Schools and youth clubs are taking up drone soccer, and their players need a first aircraft that they can crash and fly again. We want a ready-to-fly caged spherical football drone with its hand transmitter, sold as one set, for the FAI F9A-B class.

The ball hits walls, floors and other balls all match long, indoors. Its team colour must show from above and from every side. Packs are changed courtside without tools. The rotors must stay still until the pilot arms them, and stop on loss of signal or when blocked.

The transmitter has two thumb sticks and trims both ways on all four controls. It holds the player's phone, which shows the match clock. It runs on AA cells (up to 14.5 × 50.5 mm), behind a cover that needs a tool and can't lose its fasteners.

We make radio-controlled toys. We die cast, stamp, turn, wind springs, mould plastics and rubber, cut sheet, print and populate circuit boards. Motors, cells, connectors and small hardware come from catalogue suppliers.

| Target | Value |
| --- | --- |
| Volume | 30,000 sets a year |
| Ball | 200 mm across (class) |
| Aircraft mass | 300 g at most (class) |
| Set mass, with cells | 330 g |
| Hover | 0.08 h on one 7.4 V pack, at 32 W |
| Full thrust | at least 1.7 × weight |
| Motor life | 300 flights |
| Falls onto a gym floor | aircraft 2 m, transmitter 1 m |
| Transmitter, holder closed | within 210 × 150 × 80 mm |
| Stick travel | at least 20° each way |
| Phone | 60 to 85 mm wide, up to 9.5 mm thick and 250 g; grip at least 3 N |
| Transmitter running time | 20 h on a set of cells |
| Works cost | under 35 US dollars a set |

## Design

**1. What the ball has to survive and lift**

I plan on an aircraft of 162 g: cage 46, motors 38, pack 27, everything else 51. A 2 m fall then brings 0.162 × 9.81 × 2 = 3.2 J. Thrust of 1.7 times the weight asks 69 g of each of four rotors. Thrust loads are small beside the falls, so impact governs the cage and airframe.

**2. Rotors at the ball's widest place**

The cage's inner face has a radius of 98.2 mm. Four rotors stand on a 77 mm square, with their blades 0.9 mm above the ball's centre. The tip circles are 72.7 mm across. They pass each other by 4.3 mm, clear the dome by over 2 mm and stay 7.3 mm inside the cage's inner sphere.

- On an 82 mm square the circles would stay only 3.8 mm inside that sphere, and another ball nested in a window would just reach them. The smaller square brings them 3.5 mm farther in.
- An 80 mm propeller needs the larger square, and would leave 0.2 mm to that sphere.
- A deck with its blades 50 mm below the ball's centre, for a low centre of mass, has only 84.5 mm of radius. Even touching circles could then be no more than 70 mm across.

**3. Brushless motors without gears**

Small brushed motors cost less, but 300 flights of 4.8 minutes are 24 hours, and I don't expect brushes to last that long at this load. I take 1404 outrunners of 2750 KV, with the propeller directly on the shaft.

- Torque: 60 / (2π × 2750) gives 3.5 mN·m per ampere, so 2.7 A makes 9.4 mN·m. About 9 is left for the propeller after the motor's own losses.
- Thrust: I estimate 77 g a rotor at 16,600 rpm, or 4 × 77 / 162 = 1.9 times the weight.
- Heat: about 4 W a motor at full throttle, to be tested.
- Current: the bridges stop at 2.8 A, because the motor plugs bear 3 A. Four motors draw 11.2 A at most, and the power plug is rated at 15 A.
- Bearings: two 1.5 × 4 × 2 mm ball bearings carry each shaft, and the lower one takes its 0.76 N of thrust.

**4. One cage moulding, used twice**

A closed ball can't leave a mould or take in an airframe, so it needs a seam. A flat seam at the equator would cut through struts and leave loose ends. The seam therefore follows the zigzag of struts round the middle, and each half has a whole rim.

The upper half turned over is the lower half. The cost aim decides this: one shape to tool, 60,000 shots a year. Ten pairs of blocks inside the rims join the halves. At each, two 2.2 mm pegs take the shear and one 1.7 mm tapping screw clamps.

The cage is PA6, which bends and recovers. Struts are generally 3.5 mm wide and 1.8 mm thick. The ring openings are 91 mm, so a propeller passes through.

**5. An airframe clamped by the cage's own screws**

Five spokes, 2 mm thick, lie in five of these pairs, so they need no screws of their own. One PA6 moulding forms the spokes, centre box, four channel arms and motor cups. A hoop ties the cups together. Full thrust bends an arm's root by 0.76 N × 25 mm = 19 N·mm, about half a megapascal.

**6. Team colour and courtside packs**

An opal PC dome, 37.4 mm across, stands over lamps on the flight board.

The pack slides in from behind, under the hoop with 0.6 mm to spare. A tongue in the tray's floor holds it with three barbs 2.5 mm high. Their holding faces are square, so a crash can't cam them open. I estimate 4 to 8 N on the thumb pad to release it.

The aircraft has no switch. Its bridges stay open after plugging in until the sticks arm them, and they open again on loss of signal or a stall.

**7. A transmitter round thumbs and cells**

Two AA cells start at 3.0 V and soon fall below the 3 V that the electronics need, so a step-up converter on the board makes up the difference. Three cells would do without it, but they would add 24 g to a set that is too heavy already. At 30 mA from the converter, two cells of 2000 mAh last about 45 hours. Their cover is longer than they need, because the transmitter rests on its edge.

The sticks are bought two-axis modules with 30° of travel. The stem meets the edge of its window at 25.7°, so the case takes a hard thumb and the module doesn't. Eight keys trim the four controls.

The shells are ABS with 1.4 mm walls, kept thin for the set's mass. At about 353 g the set is still 23 g too heavy. Before release, the buyer must say whether that will do, plus whatever thicker struts or a bigger pack may add, as thinner shells would put the 1 m fall at risk.

**8. A phone holder longer than its housing**

The jaw must travel just over 92 mm, but the holder has only 60 mm of length to slide in. A single slide would fall out. An arm therefore runs 43 mm in a rail, and the rail runs 50 mm in a base. This opens 85.9 mm.

One spring draws both stages home: 0.4 mm wire, 104 coils, 3.6 mm mean diameter. Its rate is 81,000 × 0.4⁴ / (8 × 3.6³ × 104) = 0.053 N/mm. With 0.5 N of initial tension, it pulls the jaw onto a 60 mm phone with 4.3 N and onto an 85 mm phone with 5.7 N, less the friction of the slides.

At full draw a 250 g phone lifts the rail's tail with 2.45 N × 43 / 17 = 6 N. Ribs of the top shell hold it down.

**9. Making**

- Injection moulded: all our own plastic pieces, as 30,000 sets a year pay for the tools. Most tall walls have 1° of draft; ribs, posts and core pins mostly 0.5°.
- PA6: cage halves, airframe, battery tray and both hands of propeller. PC: dome.
- ABS: shells, cell cover, stick caps, trim keys, power slider, and the holder's base, rail, arm and flap.
- Acetal: stick skirts, which turn close under the ABS shell.
- Wound from spring steel: the holder's spring.
- Etched and populated: one FR4 board in the aircraft and one in the transmitter.
- Bought: motors, pack and its foam pad, AA cells, stick modules, switches, lamps, contacts, connectors, screws, hinge pin and O-rings.

**10. Leads**

- Three leads from each motor run in its arm's channel to a plug on the board.
- The pack's leads are 44 mm long, with slack to draw the plug.
- Two leads join the cell contacts to the transmitter's board, with slack to plug in while the shells are apart.

**11. Assembly and service**

1. Screw the motors into their cups. Insert the dome and flight board from below, screw down the board's tail, plug in the motors and screw on the tray.
2. Lay the spokes on the lower cage half and close the upper half. Drive five screws from each side.
3. Bring the propellers in through the top ring, each hand to its motor, and screw them on.
4. Slide in the pack and plug it in.
5. With the top shell face down, screw in the phone holder and lay in the keys and slider. Screw down the board, plug in the cell leads and close the bottom shell.
6. Fit the cells and their cover, then press on the stick caps.

A worn pack needs no tool and a propeller needs two screws. Replacing an airframe starts with the ten cage screws.

**12. Check against the brief**

| Target | Verdict |
| --- | --- |
| Volume | met by moulding throughout: at a minute a shot, the 60,000 cage halves take one tool 1,000 hours |
| Ball 200 mm | met: 200 mm across, 177 mm high over the rings |
| Aircraft 300 g | met: 162 g estimated |
| Set 330 g | missed: 353 g estimated |
| Hover 0.08 h at 32 W | to be tested; 2.96 Wh / 32 W = 0.092 h to an empty pack. The target leaves only 0.4 Wh for sag and ageing; if that is too little, the pack must grow |
| Thrust 1.7 × | to be tested; 1.9 estimated |
| 300 flights | to be tested |
| Falls | to be tested |
| Team colour, rotor stops | to be tested |
| Pack without tools | met; release force to be tested |
| Transmitter size | met: 184 × 131 × 69 mm, within 210 × 150 × 80 mm |
| Stick travel, trims | met: 25.7° each way, for 20°; eight keys |
| Phone | width and thickness met: 85.9 and 9.8 mm of room for 85 and 9.5 mm; grip to be tested, as the slides' friction takes some of the spring's 4.3 to 5.7 N; 250 g to be tested |
| Cells and cover | met: a bay of 30.6 × 56.8 mm takes two cells of 14.5 × 50.5 mm with their contacts; two captive screws |
| Running time 20 h | met by calculation: with a converter assumed 85% efficient, 2 × 1.2 V × 2 Ah × 0.85 / (3 V × 0.03 A) = 45 h |
| Cost | not costed; a priced parts list must show less than 35 US dollars a set before release; served by the shared cage moulding, direct drive and bought stick modules |

A weak spot I can't accept in a ball that hits others all match long:

- The struts are slim, so a hard bump can bend them into the blades.

I count hits between balls as missed until this is settled. Before release, tests of ball against ball have to show whether the 7.3 mm between cage and tip circles are enough, and whether the struts must also be thicker, at a cost in mass. The model still has the slim struts.

A weak spot I accept:

- The holder's running play lets a wide phone droop by two to three degrees.

design.py (build123d, millimetres) builds the pieces and their assembly, and ends with product, the parts list, where each made piece names the folder of its shop programs. Part 1 of 3:

FILE: design.py
"""Caged football drone of the 200 mm class, with its hand transmitter."""
import functools
import math

from build123d import *


DRAFT = 1  # on tall moulded walls
CORE_DRAFT = 0.5  # on ribs, posts and core pins
STANDING = (Align.CENTER, Align.CENTER, Align.MIN)
HANGING = (Align.CENTER, Align.CENTER, Align.MAX)

# Tapping screws, 1.7 and 2.2 mm
SMALL_PILOT, SMALL_CLEAR, SMALL_WELL = 1.35, 1.9, 3.8
LARGE_PILOT, LARGE_CLEAR, LARGE_WELL = 1.75, 2.5, 5

# Cage: a truncated icosahedron on a sphere, parted along the zigzag at its equator
BALL_R = 100
CAGE_WALL = 1.8
RING_Z = 88.5  # the ball stands on its ring, so this is the height of its centre too
RING_R = 45.5
RING_BEAD = 2.8  # stiffens the ring against a knock
SECTOR = 72
STRUT_W = 3.5
RIM_W = 3.1
WINDOW_R = 5
RING_NODE = 56  # latitudes of the nodes, from the ring down
PEAK_NODE = 48
SHOULDER_NODE = 31.3
SEAM_NODE = 8.2
SHOULDER_SPREAD = 12.6  # azimuth of the nodes from the middle of their level strut
SEAM_SPREAD = 13.5
SEAM_Z = 14.1
SEAM_R = 4
SEAM_GAP = 0.1
SIDE_CORNERS = [(0, 21, 97.7, 16.3), (36, 21.6, 85.2, 50.4)]  # of the hexagons and pentagons: azimuth of the window and of its corner from there, radius, height
LUG_W, LUG_H, LUG_R, LUG_BACK_R = 25, 3.6, 90, 98.2
LUG_WALL = 1.3
LUG_SCREW_R, LUG_FLOOR = 93.1, 1.3
LUG_WELL = 3.6  # sinks the screw's head
SPOKE_T, SPOKE_SEAT = 2, 1.2  # so much of a spoke's end lies in the high lug, the rest in the low one
SPIGOT_BOSS = 3.8  # passes through the spoke's eye
PEG_X, PEG_D, PEG_L, PEG_PLAY = 7.4, 2.2, 2, 0.15  # locate the halves and take the shear
TAB_AZIMUTHS = (-108, 36, 108)
TAB_R, TAB_W, TAB_T, TAB_END = 51.5, 3.2, 2, 76

# Airframe: its z = 0 is the underside of the spokes
FRAME_Z = RING_Z - SEAM_Z - SPOKE_SEAT
FRAME_WALL = 1.3
FRAME_LOW = -4.9
DECK_TOP = 4.1
BOX_W, BOX_CORNER = 44.6, 3
HORN_R = 35
MOTOR_XY = 38.5  # keeps the tip circles out of reach of a ball nested in a window
MOTOR_R = MOTOR_XY * math.sqrt(2)
ARM_ROOT_W, ARM_TIP_W, ARM_TOP = 11.6, 9, 3.3
ARM_GROOVE_W, ARM_GROOVE_DEEP, CHANNEL_TOP = 3, 0.6, 1.7
ARM_FLUTE_R, ARM_FLUTE_W, CUP_SEAM_W, FLUTE_DEEP = 42.9, 1.4, 0.7, 0.35
DECK_SEAM_Z, DECK_SEAM_DEEP = 2.5, 0.3
FRONT_RIB_X, FRONT_RIB_W, FRONT_RIB_H, SPOKE_STEP = 3.9, 1.3, 0.7, (2.2, 0.8)
CUP_D, CUP_BORE, CUP_TOP, CUP_FLOOR = 18.2, 16.1, 4.5, 1.8
LEAD_SLOT_R, LEAD_SLOT_W, LEAD_SLOT_L = 6, 4.8, 2.2  # passes the motor's plug
HOOP_R, HOOP_T, HOOP_TOP, HOOP_LOW = 57, 1.7, 0.8, -3.2
TONGUE_W, TONGUE_END = 8, 96.8
GATE_ROOM = 0.4  # the front spoke ends so much shorter, for its gate's vestige
SPOKE_INNER_W = 5
FRONT_SPOKE = [(2.5, 21.5), (2.5, 44), (6, 44.5), (9.5, 56), (5.7, 58.5), (6.5, 74), (6.3, LUG_R - 0.3)]  # half width, radius
FRONT_SLOTS = (53.5, 74)
SLOT_W, SLOT_L = 7.4, 2.2
PORTS = [(-8.5, 6, 4), (7.6, 5, 3)]  # x, width and ways of the JST SH sockets
PORT_H, PORT_L = 2.9, 4.25

# Flight board
BOARD_Z, BOARD_T = -1.8, 1.2
BOARD_W, BOARD_DIAGONAL = 41.4, 27.4
BOARD_TAIL_W, BOARD_TAIL_END = 24, 36.1
BOARD_POSTS = [(x, y) for x in (-18.5, 18.5) for y in (-9.3, 9.3)]  # clear of the dome on its way in
TAIL_POSTS = [(x, 32) for x in (-9.7, 9.7)]  # carry the power socket
POST_D, POST_PILOT_DEEP = 3.7, 4
MOTOR_SOCKET_R = 23.7
SOCKET_PITCH, SOCKET_L, SOCKET_H = 1.2, 4.5, 1.55  # Molex Pico-EZmate
XT30_Y, XT30_PITCH, XT30_LUGS = 24, 5, (5.5, 10)  # AMASS XT30PW-M: pin 1, at +x, is minus
XT30_W, XT30_H, XT30_BACK, XT30_MOUTH, XT30_DEEP, XT30_GRIP = 10, 5.2, 4.1, 13.1, 6, 6.4

# Dome
DOME_D, DOME_H, DOME_WALL = 37.4, 18, 1.1
DOME_FLANGE_D, DOME_FLANGE_T = 40.4, 1
DOME_FOOT_W = 3

# Battery tray
TRAY_LOW, TRAY_CHAMFER = -13.9, (4, 2)
TOWER_D, TOWER_PLAY = SMALL_WELL + 1.5, 0.2  # the tray's screw towers, in their seats in the box's wall
PACK_W, PACK_L, PACK_H, PACK_FRONT = 30, 58, 8.8, -14.5
PACK_Z = TRAY_LOW + FRAME_WALL
PACK_REAR = PACK_FRONT + PACK_L
PACK_GUIDE = PACK_Z + PACK_H + 0.3
PACK_LEAD_D, PACK_LEAD_BEND = 1.6, 5
LATCH_W, LATCH_T, LATCH_ROOT, LATCH_SLOT, LATCH_BARB = 16, 2.2, 17, 1.5, 2.5  # lets go at 4 to 8 N on its pad
LATCH_CATCH, LATCH_RAMP, LATCH_ANCHOR = PACK_REAR + 0.3, 5.3, (28, 11)
THUMB_Y, THUMB_END, THUMB_Z = 52, 62, -19  # the latch's pad lies below the pack's way, and a finger's width under the hoop
PAD_W, PAD_T = 7, 3  # squeezed by a third

# Motor: outrunner 1404, four M2 on a 9 circle below, T-mount (1.5 shaft, two M2 on a 5 circle) above
BELL_D, BELL_LOW, BELL_TOP, BELL_CAP = 18.2, 3, 10.8, 1.6
MOTOR_FOOT_D, MOTOR_FOOT_T, MOTOR_HOLES_R, MOTOR_NOTCH = 15.7, 2.6, 4.5, 3.8
MOTOR_HOLES = (45, 135, 225, 315)
STATOR_D, STATOR_STACK, STATOR_TUBE, STATOR_Z = 14, 4, 5.4, 6
MOTOR_SHAFT, MOTOR_STUD, MOTOR_SEAT, MOTOR_SEAT_D = 1.5, 5, 11.4, 7.5
BEARING_D, BEARING_W = 4, 2  # 681X
PROP_SCREW_R = 2.5

# Propeller
HUB_D, HUB_H = 9, 6
BLADES, BLADE_Z = 4, 3
BLADE_EDGE = 0.65  # thick enough to fill
BLADE = [(3, 4.6, 40, 1.5, 0), (7, 7.4, 38, 1.3, 0), (12, 11, 30, 1.2, 0.2), (18, 13.8, 24, 1.1, 0.4), (24, 14, 20, 1.1, 0.3), (30, 12.4, 17, 1, -0.2),
         (34, 10.4, 15.5, 1, -0.7), (36, 8.6, 15, 1, -1)]  # radius, chord, pitch angle, thickness, sweep
BLADE_CAMBER = 0.05
ROTORS = {"front left": (-135, -1, 47), "front right": (-45, 1, 43), "rear right": (45, -1, 35), "rear left": (135, 1, 55)}  # arm, hand, blade angle

# Transmitter: its z = 0 is the seam of its shells, and it lies nose up
TX_PLACE = Pos(0, -203, 35) * Rot(0, 0, -2) * Rot(14, 0, 0)
TX_WALL, TX_RIM_WALL = 1.4, 2
TX_TOP, TX_BELLY = 14, -16.3
TX_FULLNESS = 0.6
TX_RIM = [(0, -44), (14, -44), (26, -44.3), (33.5, -46.8), (38.5, -52), (42.7, -60.7), (46.6, -71), (50.9, -81), (57.3, -89.2), (64, -93.7), (71, -95),
          (80, -91.5), (86, -84.7), (90, -75), (91.8, -64), (91.2, -49.7), (88.8, -35), (84.6, -18.7), (79.2, -3), (73.8, 9), (69.5, 16), (64, 19),
          (52, 24), (41, 27.5), (28, 30), (14, 30.5), (0, 30.5)]
TX_DECK = [(0, -20), (12, -20), (21, -21.5), (28, -24.5), (35, -28), (41.5, -31.5), (47, -34.5), (52, -37), (56, -39), (59, -40), (61.5, -40.5),
           (63.5, -39.5), (65, -37.5), (66, -34.5), (66.5, -30.5), (67, -25), (67, -18.5), (67, -11), (66.5, -3), (65, 5), (63, 11), (59.5, 14),
           (50.5, 18), (40, 21.5), (27, 23.5), (14, 24), (0, 24)]
TX_SOLE = [(0, -27), (13, -27), (25, -28), (36, -31), (44, -37), (50, -46), (54.5, -56), (58.5, -65), (62.5, -72), (66.5, -76), (70.5, -77),
           (74, -75), (76, -70), (77, -63), (77, -54), (76, -43), (74, -31), (71, -18), (67, -6), (64, 3), (61, 9), (57, 12),
           (48, 16.5), (38, 20), (27, 22), (14, 22.5), (0, 22.5)]
CREASE_Y, CREASE_SLOPE = 17.6, 7
NOSE_W, NOSE_ROOT, NOSE_END, NOSE_ARCH, NOSE_LOW = 57.4, 20, 34.2, 2.2, -10
LIP_W, LIP_H = 0.9, 1.1
SHELL_SCREWS = [(s * x, y) for x, y in ((68, -68), (39, 20)) for s in (-1, 1)]
BOSS_D, BOSS_FLOOR, TX_POST_D = 4.4, 2, 4.3

STICKS = [(-47.3, -2.5), (47.3, -2.5)]
PIVOT_Z = -2
WELL_R, WELL_FLOOR_R, WELL_RIM_W, WELL_RIM_H, WELL_BLEND = 18, 16.4, 1.5, 0.8, 1.6
CUPOLA_R, CUPOLA_WALL = 20, 1.5  # the domed floor of the well
STICK_WINDOW, STICK_WINDOW_R = 23.4, 5
TICK_W, TICK_DEEP = 0.6, 0.2
SKIRT_R = 18
SKIRT_WALL, SKIRT_ANGLE = 1.2, 72
STEM_D, STEM_TOP = 7, 21
STICK_TILT = math.degrees(math.asin(STICK_WINDOW / 2 / CUPOLA_R) - math.asin(STEM_D / 2 / CUPOLA_R))  # the stem meets the window's edge
SPIGOT_D, SPIGOT_L = 5, 6
LEVER_D, LEVER_FLATS, LEVER_TOP, LEVER_GRIP = 4, 3, 14, 6
SEAT_L = 2.9  # the parallel part of a press fit
RIB_D, RIB_CRUSH = 0.6, 0.12  # crush ribs, which make the skirt's fits tighter than two mouldings scatter
MODULE_W, MODULE_H, MODULE_PIVOT, MODULE_TILT = 16, 9.5, 6.5, 30
YOKE_D, YOKE_L, YOKE_TRUNNION, LEVER_PIN = 8, 12, 3, 2
MODULE_LEGS = [(x, y) for x in (-6.3, 6.3) for y in (-5, 5)]
MODULE_PINS = [*((9.5, y) for y in (-2.5, 0, 2.5)), *((x, 9.5) for x in (-2.5, 0, 2.5))]
CAP_D, CAP_WAIST, CAP_TOP = 16.8, 9.5, 13.5
CAP_HOLES = [(4.2, 8, 7.5), (6.7, 10, 9.2)]  # radius, count, floor
CAP_HOLE_D = 1.9

KEY_ARC_R, KEY_ARC, KEY_W, KEY_GAP = 28, 16.8, 5.4, 0.3
KEY_TOP, KEY_COLLAR = 16, 1.8
KEY_FLANGE, KEY_LIFT, KEY_STEM_ANGLE, KEY_TUBE_D, KEY_SOCKET_LOW = 1, 0.4, 10.5, 5.9, 1.5
KEY_FUNNEL = (0.5, 1)  # finds the switch's button: how much wider, and how deep
LEAD_IN = 0.6  # of the keys' slots, the lamps' holes and the slider's fork
KEY_LOW = TX_TOP - TX_WALL - KEY_LIFT - KEY_FLANGE
KEY_PAIRS = [(-22.2, -13.4, -15.5), (22.2, -13.4, 195.5), (-49.5, -33.1, -95.5), (49.5, -33.1, -84.5)]  # middle, and the way its arc bulges
LAMPS = [(-22.2, 12), (22.2, 12)]
LAMP_D, LAMP_TOP, LAMP_PITCH = 3, 14.8, 2.54

SLIDER_W, SLIDER_H, SLIDER_T, SLIDER_TRAVEL = 15.5, 5.6, 1.3, 2.5
SLIDER_BAY_W, SLIDER_BAY_Y, SLIDER_BACK = 22, -42.6, 1.4
SLIDER_NECK_W, SLIDER_NECK_T = 9, 1.8
SLIDER_SLOT = (SLIDER_NECK_W + SLIDER_TRAVEL + 0.8, SLIDER_NECK_T + 0.4)  # lets the switch reach both of its detents
SWITCH_Y, SWITCH_SIZE, SWITCH_LEVER, SWITCH_PITCH = -34, (11.6, 4, 5), (2.5, 2, 4), 2.5

# Phone holder: an arm slides in a rail, the rail in a base, and one spring draws both home. A phone 60 to 85 wide and up to 9.5 thick lies on them, between the nose and the arm's head.
CLIP_W, CLIP_NEAR, CLIP_FAR, CLIP_SEAT, CLIP_TOP = 28, 15.3, 32.4, 11, 17.5
CLIP_PIN_Y, CLIP_PIN_Z, CLIP_PIN_D, CLIP_PIN_L = 26.5, 15.2, 1.5, 24
CLIP_EYE_D = 1.6
CLIP_BAR_Y = CLIP_PIN_Y + CLIP_TOP - CLIP_PIN_Z
CLIP_TONGUE_W, CLIP_TONGUE_Y, CLIP_FLAP_LOW, CLIP_FLAP_LIP = 6.2, 24.4, 14.4, 1.2
CLIP_RING_CORD, CLIP_GAP = 1, 0.8  # two O-rings, squeezed by a fifth, hold the flap where it is set
CLIP_WALL, CLIP_PLAY, CLIP_TAIL, CLIP_FRONT = 1.4, 0.2, -31.6, 35.5
CLIP_MOUTH = CLIP_BAR_Y - CLIP_PLAY
BED_Z, ARM_SHOULDER, ARM_LOW = 3, 1.6, -2.6  # the phone lies on the bed
RAIL_FLOOR, RAIL_FLOOR_T = ARM_LOW - CLIP_PLAY, 1.2
BASE_FLOOR = RAIL_FLOOR - RAIL_FLOOR_T - CLIP_PLAY
BASE_LOW = BASE_FLOOR - CLIP_WALL
RAIL_W = CLIP_W - 2 * (CLIP_WALL + CLIP_PLAY)
SLIDE_W = RAIL_W - 2 * (CLIP_WALL + CLIP_PLAY)
RAIL_TRAVEL, JAW_TRAVEL = 50, 43
RAIL_LIP_L, RAIL_TIE = 16, 3
RAIL_STOP, RAIL_STOP_Y = (15.6, 2.4), -25.6  # a bar under the rail, which runs in the base's window
STOP_SCREW, STOP_HEAD_D = (4.6, -21.5), 3.2  # its head runs in the rail's window
STOP_GROOVE = (STOP_HEAD_D + 1, 0.5)  # lets that head pass over the base's floor
ANCHOR_Y, ANCHOR_D, HOOK_Y, HOOK_BAR = -29.4, 2.2, 20.4, (1.6, 2.2)  # the spring's peg on the base and its bar in the arm
ANCHOR_RIB_W = 2  # braces the peg up to the spring's hook
SPRING_WIRE, SPRING_D, SPRING_COILS, SPRING_FREE, SPRING_Z = 0.4, 4, 104, 48, -0.6  # 4.3 to 5.7 N on the phone
SPRING_TENSION = 0.5  # newtons, wound into it
SPRING_L = HOOK_Y - ANCHOR_Y - ANCHOR_D / 2  # drawn from peg to bar; its hooks reach round both, which stretches it 4 further
CLIP_SCREWS = [(-16.6, 7), (16.6, 7)]

# Transmitter board and cell bay
TX_BOARD_T = 1.2
TX_BOARD_TOP = PIVOT_Z - MODULE_PIVOT
TX_BOARD_EDGE = [(28, -37), (36, -39), (71, -39), (71, -10), (58, 15)]
TX_BOARD_POSTS = [(s * x, y) for x, y in ((32, -30), (66, -21), (26.7, 7.7)) for s in (-1, 1)]
TACT_W, TACT_H, TACT_BODY, TACT_STEM, TACT_PINS, TACT_TRAVEL = 6, 13, 3.5, 3.5, (6.5, 4.5), 0.25
CELL_D, CELL_L, CELL_PITCH, CELL_Y, CELL_Z = 14.3, 50.3, 15, 5.5, -22.2  # IEC LR6
BAY_L, BAY_W, BAY_ROOF, BAY_WALL, BAY_WALL_LOW = 56.8, 30.6, -14.9, 1.5, -26.2
CONTACT_T, CONTACT_H, CONTACT_W, CONTACT_PIP = 0.3, 10, 9, 0.8
CONTACT_PINCH, CONTACT_RIB = 0.25, (0.9, 1.2)  # the clip is so much narrower than its wall, and a rib stands at each side of it
CONTACT_ROWS = [(1, 0.5, "+"), (1, -0.5, "-"), (-1, 0, "-+")]  # side, row and poles
TAG_W, TAG_TOP, TAG_SLOT = 2.5, -10.4, (1.2, 3)  # solder tags reach through the roof
BAY_LEADS = [(side, row) for side, row, poles in CONTACT_ROWS if len(poles) == 1]
BAY_PLUG = (0, 9)
LEAD_LOOPS = [[((16, 7), (0, -1)), ((16, -5), (0, -1)), ((8.3, -12), (-1, 0))],
              [((17.7, -6), (0, -1)), ((17.7, -13), (0, -1)), ((10.7, -20), (-1, 0)), ((6.4, -20), (-1, 0)), ((-0.6, -13), (0, 1))]]  # slack to plug in with the shells apart
PLINTH_Z = -22
COVER_W, COVER_NEAR, COVER_FAR, COVER_NEAR_R, COVER_FAR_R = 64.4, -35, 29, 15, 7
COVER_WALL, COVER_NEAR_H, COVER_H, COVER_KNEE = 1.2, 4, 11.8, -9
COVER_SCREWS = [(0, -30), (0, 24.2)]
COVER_SCREW_L, COVER_NECK_D, COVER_NECK_L, COVER_HOLE = 9, 1.15, 5.2, 1.4  # the hole is smaller than the thread, so the screw stays in the cover


def facing_down(z):
    """A sketch plane that looks down."""
    return Plane((0, 0, z), x_dir=(-1, 0, 0), z_dir=(0, 0, -1))


def facing_up(z):
    return Plane.XY.offset(z)


def polar(radius, angle):
    return radius * math.cos(math.radians(angle)), radius * math.sin(math.radians(angle))


def both_sides(half):
    """An outline from its half at +x."""
    return [*half, *((-x, y) for x, y in reversed(half) if x)]


def drafted(bottom_d, height, draft=CORE_DRAFT):
    """Radii and height of a post or pin that narrows as it rises."""
    return bottom_d / 2, bottom_d / 2 - height * math.tan(math.radians(draft)), height


# ---------------------------------------------------------------- cage

def node(azimuth, latitude):
    """A direction from the ball's centre; azimuth 0 is the front."""
    reach, z = polar(1, latitude)
    return Vector(*polar(reach, azimuth - 90), z)


def window(corners, margins):
    """The cone that opens one face of the ball, and leaves a margin along each edge."""
    middle = sum(corners, Vector()).normalized()
    inward = [a.cross(b).normalized() for a, b in zip(corners, corners[1:] + corners[:1])]
    inward = [n if n.dot(middle) > 0 else -n for n in inward]
    plane, outline = Plane(middle * BALL_R, z_dir=middle), []
    for k, corner in enumerate(corners):
        a, b, c = inward[k - 1], inward[k], inward[k - 1].dot(inward[k])
        point = corner * BALL_R + (a * (margins[k - 1] - c * margins[k]) + b * (margins[k] - c * margins[k - 1])) / (1 - c * c)
        outline.append(plane.to_local_coords(point * BALL_R / point.dot(middle)))
    with BuildPart() as cone:
        for size in (0.8, 1.05):
            with BuildSketch(plane.offset(BALL_R * (size - 1))) as section:
                Polygon(*[(p.X * size, p.Y * size) for p in outline], align=None)
                fillet(section.vertices(), WINDOW_R * size)
        loft(ruled=True)
    return cone.part


@functools.cache
def cage_lattice():
    """The struts of one half, ring up."""
    half, strut = SECTOR / 2, STRUT_W / 2
    crown = window([node(-half, RING_NODE), node(-half, PEAK_NODE), node(-SHOULDER_SPREAD, SHOULDER_NODE), node(SHOULDER_SPREAD, SHOULDER_NODE),
                    node(half, PEAK_NODE), node(half, RING_NODE)], [strut * 1.2, strut, strut, strut, strut * 1.2, strut])
    pentagon = window([node(half, PEAK_NODE), node(SHOULDER_SPREAD, SHOULDER_NODE), node(half - SEAM_SPREAD, SEAM_NODE), node(half + SEAM_SPREAD, SEAM_NODE),
                       node(SECTOR - SHOULDER_SPREAD, SHOULDER_NODE)], [strut, strut, RIM_W, strut, strut])
    hexagon = window([node(-SHOULDER_SPREAD, SHOULDER_NODE), node(SEAM_SPREAD - half, SEAM_NODE), node(-SEAM_SPREAD, -SEAM_NODE), node(SEAM_SPREAD, -SEAM_NODE),
                      node(half - SEAM_SPREAD, SEAM_NODE), node(SHOULDER_SPREAD, SHOULDER_NODE)], [strut, RIM_W, RIM_W + 0.3, RIM_W, strut, strut])
    lean = BALL_R * math.sin(math.radians(half / 2 - SEAM_SPREAD)) / SEAM_Z / math.sin(math.radians(half / 2))
    with BuildPart() as notch:  # one tooth of the other half
        with BuildSketch(Plane((0, SEAM_GAP / math.sin(math.radians(half / 2)) - lean * SEAM_Z, SEAM_Z))):
            Polygon((0, 0), polar(2 * BALL_R, -90 - half / 2), polar(2 * BALL_R, -90 + half / 2), align=None)
        extrude(amount=3 * SEAM_Z * math.hypot(1, lean), dir=(0, lean, -1))
    with BuildPart() as relief:  # where one strut would overhang the other
        for azimuth, spread, radius, z in SIDE_CORNERS:
            with BuildSketch(Plane.YZ.rotated((0, 0, 180 + azimuth - spread))):
                with Locations(*[Pos(radius, z) * Rot(0, 0, turn + DRAFT) * Pos(0, 0.3) for turn in (0, 180)]):
                    Rectangle(2 * CAGE_WALL, 10, align=Align.MIN)
            revolve(axis=Axis.Z, revolution_arc=2 * spread)
    with BuildPart() as lattice:
        with BuildSketch(Plane.YZ):
            Circle(BALL_R)
            Circle(BALL_R - CAGE_WALL, mode=Mode.SUBTRACT)
            with Locations((RING_R, RING_Z - RING_BEAD)):
                Rectangle(RING_BEAD, RING_BEAD, align=Align.MIN)
            Circle(BALL_R, mode=Mode.INTERSECT)
            with Locations((RING_R, -SEAM_Z)):
                Rectangle(BALL_R, SEAM_Z + RING_Z, align=Align.MIN, mode=Mode.INTERSECT)
        revolve(axis=Axis.Z)
        with PolarLocations(0, 5, half):
            add(notch.part, mode=Mode.SUBTRACT)
        fillet([e for e in lattice.edges().filter_by(GeomType.LINE) if abs(abs(e.center().Z) - SEAM_Z) < 0.01], SEAM_R)
        with PolarLocations(0, 5):
            add([crown, pentagon, hexagon], mode=Mode.SUBTRACT)
        with PolarLocations(0, 5):
            add(relief.part, mode=Mode.SUBTRACT)
    return lattice.part


def cage_lug(high):
    """A screw block inside the rim, at the front. A high one takes the screw's head and two pegs; a low one carries the pegs and the thread."""
    z, seat = (SEAM_Z, SPOKE_SEAT) if high else (-SEAM_Z, SPOKE_T - SPOKE_SEAT)
    inner, outer = TONGUE_W / 2 + 0.2 + LUG_WALL, LUG_W / 2 - LUG_WALL
    pegs = [(s * PEG_X, -LUG_SCREW_R - 1, z) for s in (-1, 1)]
    with BuildPart() as lug:
        with BuildSketch(facing_up(z)):
            with Locations((0, -LUG_R)):
                Rectangle(LUG_W, 12, align=(Align.CENTER, Align.MAX))
        extrude(amount=LUG_H, taper=-DRAFT)
        with Locations((0, 0, z)):
            Cone(*drafted(2 * LUG_BACK_R, LUG_H, DRAFT), align=STANDING, mode=Mode.INTERSECT)
        with BuildSketch(facing_up(z)):  # pockets
            with Locations(*[(s * (inner + outer) / 2, -LUG_R) for s in (-1, 1)]):
                Rectangle(outer - inner, 12)
            with Locations((0, pegs[0][1] + PEG_D)):
                Rectangle(2 * (PEG_X + PEG_D), 12, align=(Align.CENTER, Align.MAX), mode=Mode.SUBTRACT)
        extrude(amount=LUG_H - LUG_WALL, mode=Mode.SUBTRACT)
        with Locations((0, -LUG_R, z)):
            Box(TONGUE_W + 0.4, 2 * (TONGUE_END + 0.2 - LUG_R), 2 * seat, mode=Mode.SUBTRACT)
        if high:
            with Locations((0, -LUG_SCREW_R, z + seat + LUG_FLOOR)):
                Cylinder(LUG_WELL / 2, LUG_H, align=STANDING, mode=Mode.SUBTRACT)
                Cylinder(SMALL_CLEAR / 2, LUG_H, align=HANGING, mode=Mode.SUBTRACT)
            with Locations(*pegs):
                Cylinder((PEG_D + PEG_PLAY) / 2, PEG_L + 0.3, align=STANDING, mode=Mode.SUBTRACT)
        else:
            with BuildPart() as pins:
                with Locations((0, -LUG_SCREW_R, z + seat)):
                    Cylinder(SPIGOT_BOSS / 2, SPOKE_T, align=HANGING)
                chamfer(pins.edges().sort_by(Axis.Z)[0], 0.3)
                with Locations(*pegs):
                    Cylinder(PEG_D / 2, PEG_L, align=HANGING)
                chamfer(pins.edges().group_by(Axis.Z)[0], 0.6)
            with Locations((0, -LUG_SCREW_R, z)):
                Cylinder(SMALL_PILOT / 2, 4 * LUG_H, mode=Mode.SUBTRACT)
    return lug.part


@functools.cache
def make_cage_half():
    """One moulding serves as the upper and the lower half: turned over, its high lugs meet the other's low ones."""
    low, high = cage_lug(False), cage_lug(True)
    with BuildPart() as half:
        add(cage_lattice())
        with PolarLocations(0, 5):
            add(low)
        with PolarLocations(0, 5, SECTOR / 2):
            add(high)
        root = math.sqrt((BALL_R - CAGE_WALL / 2) ** 2 - TAB_R ** 2)
        with BuildSketch(facing_down(root)):  # tabs for a team lamp's lead
            with Locations(*[Rot(0, 0, -azimuth) * Pos(0, -TAB_R) for azimuth in TAB_AZIMUTHS]):
                Rectangle(TAB_W, TAB_T)
        extrude(amount=root - TAB_END, taper=DRAFT)
    return half.part


# ---------------------------------------------------------------- aircraft

def box_plan(inset=0.0):
    """The centre box from above."""
    with BuildSketch() as plan:
        Rectangle(BOX_W - 2 * inset, BOX_W - 2 * inset)
        chamfer(plan.vertices(), BOX_CORNER - 0.6 * inset)
    return plan.sketch


def arm_plan(inset=0.0, end=MOTOR_R - 3):
    """The four arms from above."""
    root = BOX_W / 2
    tip_w = ARM_ROOT_W + (ARM_TIP_W - ARM_ROOT_W) * (end - root) / (MOTOR_R - root)
    with BuildSketch() as plan:
        with PolarLocations(0, 4, 45):
            Polygon((root, inset - ARM_ROOT_W / 2), (end, inset - tip_w / 2), (end, tip_w / 2 - inset), (root, ARM_ROOT_W / 2 - inset), align=None)
    return plan.sketch


def spoke_plan():
    """The five spokes to the cage; the rear pair starts at the hoop."""
    tongue = [(TONGUE_W / 2, LUG_R - 0.3), (TONGUE_W / 2, TONGUE_END)]
    side = [(SPOKE_INNER_W / 2, BOX_W / 2), (SPOKE_INNER_W / 2, HOOP_R - 6), (TONGUE_W / 2, HOOP_R - 2), tongue[1]]
    rear = [(TONGUE_W / 2, HOOP_R - 2), tongue[1]]
    front = [*FRONT_SPOKE, tongue[0], (TONGUE_W / 2, TONGUE_END - GATE_ROOM)]
    with BuildSketch() as plan:
        for k, half in enumerate((front, side, rear, rear, side)):
            with Locations(Rot(0, 0, 180 + k * SECTOR)):
                Polygon(*both_sides(half), align=None)
        with Locations(*[(0, -r) for r in FRONT_SLOTS]):
            Rectangle(SLOT_W, SLOT_L, mode=Mode.SUBTRACT)
        with PolarLocations(LUG_SCREW_R, 5, -90):
            Circle(SPIGOT_BOSS / 2 + 0.1, mode=Mode.SUBTRACT)
    return plan.sketch


def at_motors():
    return PolarLocations(MOTOR_R, 4, 45)


def make_airframe():
    board_top, ceiling = BOARD_Z + BOARD_T, DECK_TOP - FRAME_WALL
    with BuildPart() as frame:
        for plane, heights in ((facing_up(0), (DECK_TOP, ARM_TOP, CUP_TOP)), (facing_down(0), (-FRAME_LOW,) * 3)):
            with BuildSketch(plane):
                add(box_plan())
            extrude(amount=heights[0], taper=DRAFT)
            with BuildSketch(plane):
                add(arm_plan())
            extrude(amount=heights[1], taper=DRAFT)
            with Locations(plane), at_motors():
                Cone(*drafted(CUP_D, heights[2], DRAFT), align=STANDING)
        with BuildSketch(facing_up(DECK_SEAM_Z)):  # the seam under the deck is a step, which draws from the mould
            with PolarLocations(BOX_W / 2, 4):
                Rectangle(2 * DECK_SEAM_DEEP, BOX_W - 1.5 * ARM_ROOT_W)
        extrude(amount=DECK_TOP - DECK_SEAM_Z, taper=-DRAFT, mode=Mode.SUBTRACT)
        for plane, height in ((facing_up(0), DECK_SEAM_Z), (facing_down(0), -FRAME_LOW)):
            with BuildSketch(plane):  # ribs beside the front spoke
                with Locations(*[(s * FRONT_RIB_X, -BOX_W / 2) for s in (-1, 1)]):
                    Rectangle(FRONT_RIB_W, 2 * FRONT_RIB_H)
            extrude(amount=height, taper=DRAFT)
        for plane, height in ((facing_up(0), CUP_TOP), (facing_down(0), -FRAME_LOW)):
            with BuildSketch(plane):  # flutes in the arms' sides, and a seam down each cup
                flute_y = (ARM_ROOT_W + (ARM_TIP_W - ARM_ROOT_W) * (ARM_FLUTE_R - BOX_W / 2) / (MOTOR_R - BOX_W / 2)) / 2
                with PolarLocations(ARM_FLUTE_R, 4, 45), GridLocations(1, 2 * flute_y, 1, 2):
                    Rectangle(ARM_FLUTE_W, 2 * FLUTE_DEEP)
                with PolarLocations(MOTOR_R + CUP_D / 2, 4, 45):
                    Rectangle(2 * FLUTE_DEEP - 0.3, CUP_SEAM_W)
            extrude(amount=height, taper=-DRAFT, mode=Mode.SUBTRACT)
        with BuildSketch(facing_up(ARM_TOP - 0.5)):  # the deck's horns
            add(arm_plan(0.3, HORN_R))
        extrude(amount=DECK_TOP - ARM_TOP + 0.5)
        with BuildSketch(Plane.XZ):  # hoop
            lean = -HOOP_LOW * math.tan(math.radians(DRAFT))
            inner, outer = HOOP_R - HOOP_T / 2, HOOP_R + HOOP_T / 2
            Polygon((inner + lean, HOOP_LOW), (outer - lean, HOOP_LOW), (outer, 0), (outer, HOOP_TOP), (inner, HOOP_TOP), (inner, 0), align=None)
        revolve(axis=Axis.Z)
        extrude(spoke_plan(), amount=SPOKE_T, dir=(0, 0, 1))
        with Locations((0, 0.5 - BOX_W / 2, SPOKE_T)):  # step at the front spoke's root
            Box(SPOKE_INNER_W, SPOKE_STEP[0] + 0.5, SPOKE_STEP[1], align=(Align.CENTER, Align.MAX, Align.MIN))
        with BuildSketch(facing_up(ARM_TOP - ARM_GROOVE_DEEP)):
            with PolarLocations((HORN_R + MOTOR_R - CUP_D / 2) / 2, 4, 45):
                SlotOverall(MOTOR_R - CUP_D / 2 - HORN_R - 2, ARM_GROOVE_W)
        extrude(amount=1, mode=Mode.SUBTRACT)

        with BuildSketch(facing_up(FRAME_LOW)):  # room for the board
            add(box_plan(FRAME_WALL - 0.1))
        extrude(amount=ceiling - FRAME_LOW, taper=CORE_DRAFT, mode=Mode.SUBTRACT)
        with Locations((0, 0, FRAME_LOW)), Locations(*BOARD_POSTS):  # seats for the tray's towers
            Cone(*drafted(TOWER_D + 2 * TOWER_PLAY, board_top - FRAME_LOW), align=STANDING, mode=Mode.SUBTRACT)
        with BuildSketch(facing_up(FRAME_LOW)):  # channels for the motor leads
            add(arm_plan(FRAME_WALL, MOTOR_R - CUP_D / 2 - 0.5))
        extrude(amount=CHANNEL_TOP - FRAME_LOW, taper=DRAFT, mode=Mode.SUBTRACT)
        with Locations((0, 0, FRAME_LOW)), at_motors():
            Cone(*drafted(CUP_BORE - 0.6, -FRAME_LOW, DRAFT), align=STANDING, mode=Mode.SUBTRACT)
        with BuildSketch(facing_up(FRAME_LOW)):
            with PolarLocations(MOTOR_R - CUP_D / 2, 4, 45):
                Rectangle(6, LEAD_SLOT_W)
        extrude(amount=-FRAME_LOW, taper=DRAFT, mode=Mode.SUBTRACT)
        with Locations((0, 0, CUP_FLOOR)), at_motors():
            Cylinder(CUP_BORE / 2 - 0.1, CUP_TOP, align=STANDING, mode=Mode.SUBTRACT)  # pilot of the motor's foot
        with Locations((0, 0, CUP_TOP - 0.3)), at_motors():
            Cone(CUP_BORE / 2 - 0.1, CUP_BORE / 2 + 0.2, 0.4, align=STANDING, mode=Mode.SUBTRACT)
        with BuildSketch() as floor_holes:
            with at_motors():
                Circle(1.8)
                with Locations(*[polar(MOTOR_HOLES_R, angle) for angle in MOTOR_HOLES]):
                    Circle(1.1)
                with Locations((-LEAD_SLOT_R, 0)):
                    RectangleRounded(LEAD_SLOT_L, LEAD_SLOT_W, 0.6)
        extrude(amount=CUP_FLOOR, mode=Mode.SUBTRACT)

        with Locations((0, 0, ceiling)):
            Cylinder(DOME_D / 2 + 0.15, FRAME_WALL, align=STANDING, mode=Mode.SUBTRACT)
        with Locations(facing_down(ceiling)), Locations(*BOARD_POSTS):
            Cone(*drafted(POST_D, ceiling - board_top), align=STANDING)
        with BuildSketch(facing_down(ceiling)):  # ribs that tie the posts to the wall
            with Locations(*[(math.copysign(BOX_W / 2 - 2, x), y) for x, y in BOARD_POSTS]):
                Rectangle(2.4, 1.4)
        extrude(amount=2.8)
        with Locations((0, 0, board_top)), Locations(*BOARD_POSTS):
            Cylinder(SMALL_PILOT / 2, POST_PILOT_DEEP, align=STANDING, mode=Mode.SUBTRACT)
        for x, width, _ in PORTS:
            with BuildSketch(facing_up(FRAME_LOW)):
                with Locations((x, -BOX_W / 2)):
                    Rectangle(width + 0.6, 4)
            extrude(amount=BOARD_Z - FRAME_LOW, taper=3, mode=Mode.SUBTRACT)
        with BuildSketch(facing_up(FRAME_LOW)):  # way out for the board's tail and the pack
            with Locations((0, BOX_W / 2)):
                Rectangle(BOARD_TAIL_W + 0.7, 4)
        extrude(amount=board_top - FRAME_LOW, taper=DRAFT, mode=Mode.SUBTRACT)
        with Locations((0, BOX_W / 2, FRAME_LOW)):
            Box(PACK_W + 0.8, 4, PACK_GUIDE - FRAME_LOW, align=STANDING, mode=Mode.SUBTRACT)
        beam_x, beam_end = (BOARD_TAIL_W + FRAME_WALL) / 2 + 0.4, TAIL_POSTS[0][1] + POST_D / 2
        for plane, height in ((facing_up(0), ARM_TOP), (facing_down(0), -PACK_GUIDE)):
            with BuildSketch(plane):  # beams that carry the board's tail and keep the pack off it
                with Locations(*[(s * beam_x, beam_end) for s in (-1, 1)]):
                    Rectangle(FRAME_WALL, beam_end - BOX_W / 2 + 0.6, align=(Align.CENTER, Align.MAX))
            extrude(amount=height, taper=CORE_DRAFT)
        with BuildSketch(facing_up(board_top)):  # their bosses
            with Locations(*TAIL_POSTS):
                Circle(POST_D / 2)
            with Locations(*[((x + math.copysign(beam_x, x)) / 2, y) for x, y in TAIL_POSTS]):
                Rectangle(beam_x - TAIL_POSTS[1][0], 2.2)
        extrude(amount=ARM_TOP - board_top)
        with Locations((0, 0, board_top)), Locations(*TAIL_POSTS):
            Cylinder(SMALL_PILOT / 2, ARM_TOP - board_top, align=STANDING, mode=Mode.SUBTRACT)
    return frame.part


def make_battery_tray():
    depth, floor = FRAME_LOW - TRAY_LOW, PACK_Z
    run, rise = TRAY_CHAMFER
    with BuildPart() as room:
        with BuildSketch(facing_down(FRAME_LOW)):
            add(box_plan(FRAME_WALL))
        extrude(amount=depth - FRAME_WALL, taper=DRAFT)
        split(bisect_by=Plane((0, run - BOX_W / 2 + 0.3, floor), z_dir=(0, rise, run)))
        fillet([e for e in room.edges() if e.center().Z < FRAME_LOW - 0.1], 0.6)
    with BuildPart() as tray:
        with BuildSketch(facing_down(FRAME_LOW)):
            add(box_plan(0.1))
        extrude(amount=depth, taper=DRAFT)
        split(bisect_by=Plane((0, run - BOX_W / 2, TRAY_LOW), z_dir=(0, rise, run)))
        add(room.part, mode=Mode.SUBTRACT)
        with BuildSketch(facing_up(floor)):  # the pack's way in
            with Locations((0, BOX_W / 2)):
                Rectangle(PACK_W + 0.4, 4)
        extrude(amount=depth, taper=-3, mode=Mode.SUBTRACT)
        with Locations((0, 0, floor)), Locations(*BOARD_POSTS):  # screw towers, which guide the pack too
            Cone(*drafted(2 * BOARD_POSTS[-1][0] - PACK_W - 0.4, depth - FRAME_WALL), align=STANDING)
        with Locations((0, 0, FRAME_LOW)), Locations(*BOARD_POSTS):
            Cone(*drafted(TOWER_D, BOARD_Z - FRAME_LOW), align=STANDING)
        with Locations((0, 0, TRAY_LOW)), Locations(*BOARD_POSTS):
            Cone(*drafted(SMALL_WELL, BOARD_Z - FRAME_WALL - TRAY_LOW, 0.7), align=STANDING, mode=Mode.SUBTRACT)
            Cylinder(SMALL_CLEAR / 2, 2 * depth, align=STANDING, mode=Mode.SUBTRACT)
        with BuildSketch(facing_up(floor)):  # the pack's stop
            with Locations((0, PACK_FRONT - 0.1)):
                Rectangle(PACK_W - 10, 1, align=(Align.CENTER, Align.MAX))
        extrude(amount=3)
        with Locations(*[(s * (LATCH_W + LATCH_SLOT) / 2, LATCH_ROOT, TRAY_LOW) for s in (-1, 1)]):  # latch
            Box(LATCH_SLOT, BOX_W, FRAME_WALL, align=(Align.CENTER, Align.MIN, Align.MIN), mode=Mode.SUBTRACT)
        with BuildSketch(facing_down(TRAY_LOW)):  # the floor is as thick as the latch round its root
            with Locations((0, LATCH_ROOT)):
                Rectangle(*LATCH_ANCHOR, align=(Align.CENTER, Align.MAX))
        extrude(amount=LATCH_T - FRAME_WALL)
        knee, low = LATCH_CATCH + LATCH_RAMP, floor - LATCH_T
        with BuildSketch(Plane.YZ):
            Polygon((LATCH_ROOT - 1, low), (knee - 1.3, low), (THUMB_Y - 1.3, THUMB_Z - LATCH_T), (THUMB_END, THUMB_Z - LATCH_T), (THUMB_END, THUMB_Z + 0.8),
                    (THUMB_END - 1, THUMB_Z + 0.8), (THUMB_END - 2, THUMB_Z), (THUMB_Y, THUMB_Z), (knee, floor), (LATCH_ROOT - 1, floor), align=None)
        extrude(amount=LATCH_W / 2, both=True)
        with BuildSketch(*[Plane.YZ.offset(k * (LATCH_W - LATCH_T) / 2) for k in (-1, 0, 1)]):  # three barbs, with square holding faces that a crash can't cam open
            Polygon((LATCH_CATCH, floor), (knee, floor), (LATCH_CATCH + 1, floor + LATCH_BARB), (LATCH_CATCH, floor + LATCH_BARB), align=None)
        extrude(amount=LATCH_T / 2, both=True)
    return tray.part


def make_dome():
    """Its z = 0 is the underside of the deck."""
    radius, lean, top = DOME_D / 2, 0.1, FRAME_WALL + DOME_H
    ball_r = radius - lean
    with BuildPart() as dome:
        Cylinder(DOME_FLANGE_D / 2, DOME_FLANGE_T, align=HANGING)
        for wall, low, mode in ((0, 0, Mode.ADD), (DOME_WALL, -DOME_FLANGE_T, Mode.SUBTRACT)):
            with Locations((0, 0, low)):
                Cone(radius - wall, ball_r - wall, top - ball_r - low, align=STANDING, mode=mode)
            with Locations((0, 0, top - ball_r)):
                Sphere(ball_r - wall, arc_size1=0, align=STANDING, mode=mode)
        with Locations(*BOARD_POSTS):  # notches that key it to the posts
            Cylinder(POST_D / 2 + 0.15, DOME_FLANGE_T, align=HANGING, mode=Mode.SUBTRACT)
        with BuildSketch(facing_down(-DOME_FLANGE_T)):  # feet on the board
            with PolarLocations(DOME_FLANGE_D / 2 - 1, 4):
                Rectangle(1.2, DOME_FOOT_W)
        extrude(amount=DECK_TOP - FRAME_WALL - DOME_FLANGE_T - BOARD_Z - BOARD_T)
    return dome.part


def blade_section(radius, chord, pitch, thickness, sweep, hand):
    """A cambered section, its leading edge high; hand is 1 for a blade that runs anticlockwise."""
    along, up = polar(1, pitch)

    def point(s, lift, land=0.0):
        return Vector(radius, hand * (sweep + s * chord * along - lift * up), BLADE_Z + s * chord * up + lift * along + land)

    tops = [point(s, 0, BLADE_EDGE / 2) for s in (-0.5, 0.5)]
    lows = [point(s, 0, -BLADE_EDGE / 2) for s in (-0.5, 0.5)]
    with BuildLine() as outline:
        ThreePointArc(tops[0], point(0, BLADE_CAMBER * chord + thickness / 2), tops[1])
        Line(tops[1], lows[1])
        ThreePointArc(lows[1], point(0, BLADE_CAMBER * chord - thickness / 2 + 0.2), lows[0])
        Line(lows[0], tops[0])
    return Face(outline.wire())


def propeller(hand):
    with BuildPart() as blade:
        loft([blade_section(*row, hand) for row in BLADE])
    with BuildPart() as prop:
        Cylinder(HUB_D / 2, HUB_H, align=STANDING)
        with PolarLocations(0, BLADES):
            add(blade.part)
        Cylinder(MOTOR_SHAFT / 2, HUB_H, align=STANDING, mode=Mode.SUBTRACT)  # T-mount
        Cone(MOTOR_SHAFT / 2 + 0.2, MOTOR_SHAFT / 2, 0.3, align=STANDING, mode=Mode.SUBTRACT)
        with PolarLocations(PROP_SCREW_R, 2):
            Cylinder(1.05, HUB_H, align=STANDING, mode=Mode.SUBTRACT)
        with PolarLocations(PROP_SCREW_R, 2, 90):  # cored from below
            Cone(*drafted(2, HUB_H - 1.5, DRAFT), align=STANDING, mode=Mode.SUBTRACT)
    return prop.part


def make_propeller_ccw():
    return propeller(1)


def make_propeller_cw():
    return propeller(-1)


def make_flight_board():
    half, corner = BOARD_W / 2, BOARD_DIAGONAL * math.sqrt(2) - BOARD_W / 2
    with BuildPart() as board:
        with BuildSketch() as plan:
            Polygon(*both_sides([(corner, -half), (half, -corner), (half, corner), (corner, half), (BOARD_TAIL_W / 2, half), (BOARD_TAIL_W / 2, BOARD_TAIL_END)]), align=None)
            fillet(plan.vertices(), 1)
            with Locations(*BOARD_POSTS, *TAIL_POSTS):
                Circle(SMALL_CLEAR / 2, mode=Mode.SUBTRACT)
            with Locations(*[(s * XT30_PITCH / 2, XT30_Y) for s in (-1, 1)]):
                Circle(0.95, mode=Mode.SUBTRACT)
            with Locations(*[(s * XT30_LUGS[0], XT30_Y + XT30_LUGS[1]) for s in (-1, 1)]):
                Circle(0.5, mode=Mode.SUBTRACT)
        extrude(amount=BOARD_T)
    return board.part


# ---------------------------------------------------------------- bought parts of the aircraft

def pan_screw(d, length, head_d, head_h, point):
    with BuildPart() as screw:
        Cylinder(head_d / 2, head_h, align=STANDING)
        fillet(screw.edges().sort_by(Axis.Z)[-1], head_h * 0.5)
        Cylinder(d / 2, length - point, align=HANGING)
        with Locations((0, 0, point - length)):
            Cone(max(d / 2 - point * 0.55, 0.15), d / 2, point, align=HANGING)
        with Locations((0, 0, head_h)), PolarLocations(0, 2, 0, 180):
            Box(head_d * 0.55, d * 0.22, head_h, mode=Mode.SUBTRACT)
    return screw.part


def tapping_screw(d, length):
    return pan_screw(d, length, 1.9 * d, 0.83 * d, 0.8 * d)


def make_cover_screw():
    """A captive tapping screw: its thread cuts through the cover once, and then its neck runs free there."""
    with BuildPart() as screw:
        add(tapping_screw(1.7, COVER_SCREW_L))
        with BuildSketch():
            Circle(1)
            Circle(COVER_NECK_D / 2, mode=Mode.SUBTRACT)
        extrude(amount=-COVER_NECK_L, mode=Mode.SUBTRACT)
    return screw.part


def make_motor_foot():
    tube_top = STATOR_Z + STATOR_STACK / 2 + 0.2
    with BuildPart() as foot:
        with BuildSketch():
            Circle(MOTOR_FOOT_D / 2)
            with Locations((-MOTOR_FOOT_D / 2, 0)):
                RectangleRounded(5.8, MOTOR_NOTCH, 0.8, mode=Mode.SUBTRACT)
            with Locations(*[polar(MOTOR_HOLES_R, angle) for angle in MOTOR_HOLES]):
                Circle(1, mode=Mode.SUBTRACT)
        extrude(amount=MOTOR_FOOT_T)
        Cylinder(STATOR_TUBE / 2, tube_top, align=STANDING)
        Cylinder(1.5, tube_top, align=STANDING, mode=Mode.SUBTRACT)
        with Locations((0, 0, 0.4), (0, 0, tube_top)):
            Cylinder(BEARING_D / 2, 2 * BEARING_W, mode=Mode.SUBTRACT)
    return foot.part


def make_motor_stator():
    with BuildPart() as stator:
        with Locations((0, 0, STATOR_Z)):
            Cylinder(STATOR_D / 2, STATOR_STACK)
            Cylinder(STATOR_D / 2 - 0.6, STATOR_STACK + 1.4)  # the coils
            Cylinder(STATOR_TUBE / 2, 2 * STATOR_STACK, mode=Mode.SUBTRACT)
            with PolarLocations(STATOR_D / 2, 9):
                Box(6, 0.5, 2 * STATOR_STACK, mode=Mode.SUBTRACT)
    return stator.part


def make_motor_bearing():
    with BuildPart() as bearing:
        Cylinder(BEARING_D / 2, BEARING_W, align=STANDING)
        Cylinder(MOTOR_SHAFT / 2 + 0.02, BEARING_W, align=STANDING, mode=Mode.SUBTRACT)
    return bearing.part


def make_motor_ring():
    with BuildPart() as ring:
        with BuildSketch(facing_up(BELL_LOW)):
            Circle(BELL_D / 2)
            Circle(BELL_D / 2 - 0.7, mode=Mode.SUBTRACT)
        extrude(amount=BELL_TOP - BELL_LOW)
        with Locations((0, 0, STATOR_Z)), PolarLocations(STATOR_D / 2 + 0.85, 12):
            Box(1.3, 2.9, STATOR_STACK + 0.6)  # magnets
    return ring.part

def make_motor_bell():
    with BuildPart() as bell:
        with BuildSketch(facing_up(BELL_TOP - BELL_CAP)):
            Circle(BELL_D / 2 - 0.7)
            with PolarLocations(6, 6):  # the windings show, and cool, through these
                Trapezoid(6.2, 3.4, 60, rotation=90, mode=Mode.SUBTRACT)
        extrude(amount=BELL_CAP)
        with Locations((0, 0, BELL_TOP)):
            Cylinder(MOTOR_SEAT_D / 2, MOTOR_SEAT - BELL_TOP, align=STANDING)
        with Locations((0, 0, MOTOR_SEAT)), PolarLocations(PROP_SCREW_R, 2):
            Cylinder(1, 3, align=HANGING, mode=Mode.SUBTRACT)
        with Locations((0, 0, 0.1)):
            Cylinder(MOTOR_SHAFT / 2, MOTOR_SEAT + MOTOR_STUD - 0.1, align=STANDING)
            Cylinder(1.2, 0.25, align=STANDING)  # clip under the lower bearing
        with Locations((0, 0, BELL_TOP - BELL_CAP)):
            Cylinder(1.2, BELL_TOP - BELL_CAP - STATOR_Z - STATOR_STACK / 2 - 0.25, align=HANGING)  # shoulder over the upper one
        chamfer(bell.edges().sort_by(Axis.Z)[-1], 0.15)
    return bell.part


def flat_socket(ways):
    """A Pico-EZmate socket; the leads leave toward +x."""
    with BuildPart() as socket:
        Box(SOCKET_L, SOCKET_PITCH * (ways + 1.5), SOCKET_H, align=STANDING)
        with Locations((0, 0, 0.3)):
            Box(SOCKET_L - 1, SOCKET_PITCH * (ways + 0.5), SOCKET_H, align=STANDING, mode=Mode.SUBTRACT)
        with Locations((SOCKET_L / 2, 0, 0.5)):
            Box(2, SOCKET_PITCH * ways, SOCKET_H, align=STANDING, mode=Mode.SUBTRACT)
    return socket.part


def flat_plug(ways):
    with BuildPart() as plug:
        with Locations((0, 0, 0.3)):
            Box(SOCKET_L - 1, SOCKET_PITCH * (ways + 0.5) + 0.04, SOCKET_H - 0.2, align=STANDING)
    return plug.part


def port(width, ways):
    """A JST SH socket with its mouth at -y."""
    with BuildPart() as socket:
        Box(width, PORT_L, PORT_H, align=(Align.CENTER, Align.MIN, Align.MIN))
        with Locations((0, 0, PORT_H / 2)):
            Box(width - 1.4, 6, PORT_H - 1, mode=Mode.SUBTRACT)
        with Locations((0, 2, PORT_H / 2)), GridLocations(1, 1, ways, 1):
            Box(0.25, 2.4, 0.6)
    return socket.part


def make_power_socket():
    with BuildPart() as socket:
        with BuildSketch(Plane.XZ.offset(-XT30_BACK)):
            with Locations((0, XT30_H / 2)):
                RectangleRounded(XT30_W, XT30_H, 0.8)
        extrude(amount=XT30_BACK - XT30_MOUTH)
        with Locations((0, XT30_MOUTH, XT30_H / 2)):
            Box(XT30_W - 1.4, 2 * XT30_DEEP, XT30_H - 1.4, mode=Mode.SUBTRACT)
        for x in (-XT30_PITCH / 2, XT30_PITCH / 2):
            with Locations((x, 0, XT30_H / 2 + 0.8)):
                Cylinder(0.8, XT30_H / 2 + 0.8 + BOARD_T + 0.8, align=HANGING)
                Box(1.2, XT30_BACK + 0.5, 1.2, align=(Align.CENTER, Align.MIN, Align.MAX))
        for s in (-1, 1):
            with Locations((s * XT30_LUGS[0], XT30_LUGS[1], 0)):
                Box(1.6, 2.4, 2, align=STANDING)
                Cylinder(0.4, BOARD_T + 0.8, align=HANGING)
    return socket.part


def make_power_plug():
    with BuildPart() as plug:
        with BuildSketch(Plane.XZ.offset(-XT30_MOUTH)):
            with Locations((0, XT30_H / 2)):
                RectangleRounded(XT30_W, XT30_H, 0.8)
        extrude(amount=-XT30_GRIP)
        with Locations((0, XT30_MOUTH, XT30_H / 2)):
            Box(XT30_W - 1.36, XT30_DEEP - 0.2, XT30_H - 1.36, align=(Align.CENTER, Align.MAX, Align.CENTER))
    return plug.part


def make_pack():
    with BuildPart() as pack:
        Box(PACK_W, PACK_L, PACK_H, align=(Align.CENTER, Align.MIN, Align.MIN))
        fillet([e for e in pack.edges() if e.center().Y < PACK_L - 1], 2)  # its round nose slips under the pad
        fillet(pack.faces().sort_by(Axis.Y)[-1].edges(), 1)
    return pack.part


def make_pack_pad():
    with BuildPart() as pad:
        Box(PAD_W, PAD_W, PAD_T, align=HANGING)
    return pad.part


# ---------------------------------------------------------------- transmitter

def inside_of(half, wall):
    """A half outline moved in by wall."""
    ends = [(-half[1][0], half[1][1]), *half, (-half[-2][0], half[-2][1])]
    ways = [(Vector(*b) - Vector(*a)).normalized() for a, b in zip(ends, ends[2:])]
    return [(x - way.Y * wall, y + way.X * wall) for (x, y), way in zip(half, ways)]


def contour(half, z):
    """A closed level line of the body through one half's points."""
    steps = [math.dist(a, b) for a, b in zip(TX_RIM, TX_RIM[1:])]
    ways = [Vector(half[1][0] / steps[0], 0), Vector(-half[-2][0] / steps[-1], 0)]
    right = Edge.make_spline([Vector(x, y, z) for x, y in half], ways, parameters=[sum(steps[:k]) for k in range(len(half))], scale=False)
    return Face(Wire([right, right.mirror(Plane.YZ)]))


def tx_body(crown, height, wall=0):
    """One half of the body, rounded from the seam to its flat crown; with wall, the room inside."""
    crown, height = inside_of(crown, wall / 3), height - math.copysign(wall, height)
    levels = []
    for t in (0, 0.12, 0.26, 0.42, 0.6, 0.8, 1):
        a, b, c = 3 * (1 - t) ** 2 * t, 3 * (1 - t) * t * t, t ** 3
        run, rise = 0.04 * a + (1 - TX_FULLNESS) * b + c, TX_FULLNESS * a + 0.98 * b + c
        rim = inside_of(TX_RIM, max(wall, TX_RIM_WALL - 3 * run) if wall else 0)  # the wall swells to the rebate at the seam
        levels.append(contour([(x + (u - x) * run, y + (v - y) * run) for (x, y), (u, v) in zip(rim, crown)], height * rise))
    with BuildPart() as body:
        loft(levels)
    return body.part


def nose(height, wall=0, roof=None):
    arch_r = (NOSE_W ** 2 / 4 + NOSE_ARCH ** 2) / (2 * NOSE_ARCH)
    with BuildPart() as block:
        with BuildSketch(facing_up(0) if height > 0 else facing_down(0)):
            with Locations((0, NOSE_ROOT)):
                Rectangle(NOSE_W - 2 * wall, NOSE_END, align=(Align.CENTER, Align.MIN))
            with Locations((0, NOSE_END + NOSE_ARCH - arch_r)):
                Circle(arch_r - wall, mode=Mode.INTERSECT)
        extrude(amount=abs(height) - wall, taper=2)
        if roof:
            split(bisect_by=roof.offset(-wall), keep=Keep.BOTTOM)
        if not wall:
            fillet(block.faces().sort_by(Axis.Z)[-1 if height > 0 else 0].edges(), 1)
    return block.part


def cover_plan(inset=0.0):
    with BuildSketch() as plan:
        with Locations((0, (COVER_NEAR + COVER_FAR) / 2)):
            Rectangle(COVER_W - 2 * inset, COVER_FAR - COVER_NEAR - 2 * inset)
        near, far = plan.vertices().group_by(Axis.Y)
        fillet(near, COVER_NEAR_R - inset)
        fillet(plan.vertices().group_by(Axis.Y)[-1], COVER_FAR_R - inset)
    return plan.sketch


def key_plan(margin=0.0):
    """A pair of trim keys from above; its arc bulges toward +x."""
    with BuildSketch() as plan:
        SlotArc(Edge.make_circle(KEY_ARC_R, Plane((-KEY_ARC_R, 0, 0)), -KEY_ARC, KEY_ARC), KEY_W + 2 * margin)
    return plan.sketch


def key_places():
    return [Pos(x, y) * Rot(0, 0, angle) for x, y, angle in KEY_PAIRS]


def key_stem(hand):
    x, y = polar(KEY_ARC_R, hand * KEY_STEM_ANGLE)
    return x - KEY_ARC_R, y


def slider_bay(plane, inner):
    """The notch in which the slider runs, or, with inner, the wall behind it."""
    grow = SLIDER_BACK * inner
    with BuildPart() as bay:
        with BuildSketch(plane):
            with Locations((0, SLIDER_BAY_Y + grow)):
                Rectangle(SLIDER_BAY_W + 2 * grow, 6, align=(Align.CENTER, Align.MAX))
        extrude(amount=TX_TOP, taper=-DRAFT)
    return bay.part


def clip_notch(z, height, near, wall=0):
    """The opening of the nose in which the phone holder lies; with wall, the walls round it too."""
    with BuildPart() as notch:
        with BuildSketch(facing_up(z)):
            with Locations((0, near - wall)):
                Rectangle(CLIP_W + 2 * (CLIP_PLAY + wall), NOSE_END, align=(Align.CENTER, Align.MIN))
        extrude(amount=height, taper=-CORE_DRAFT)
    return notch.part
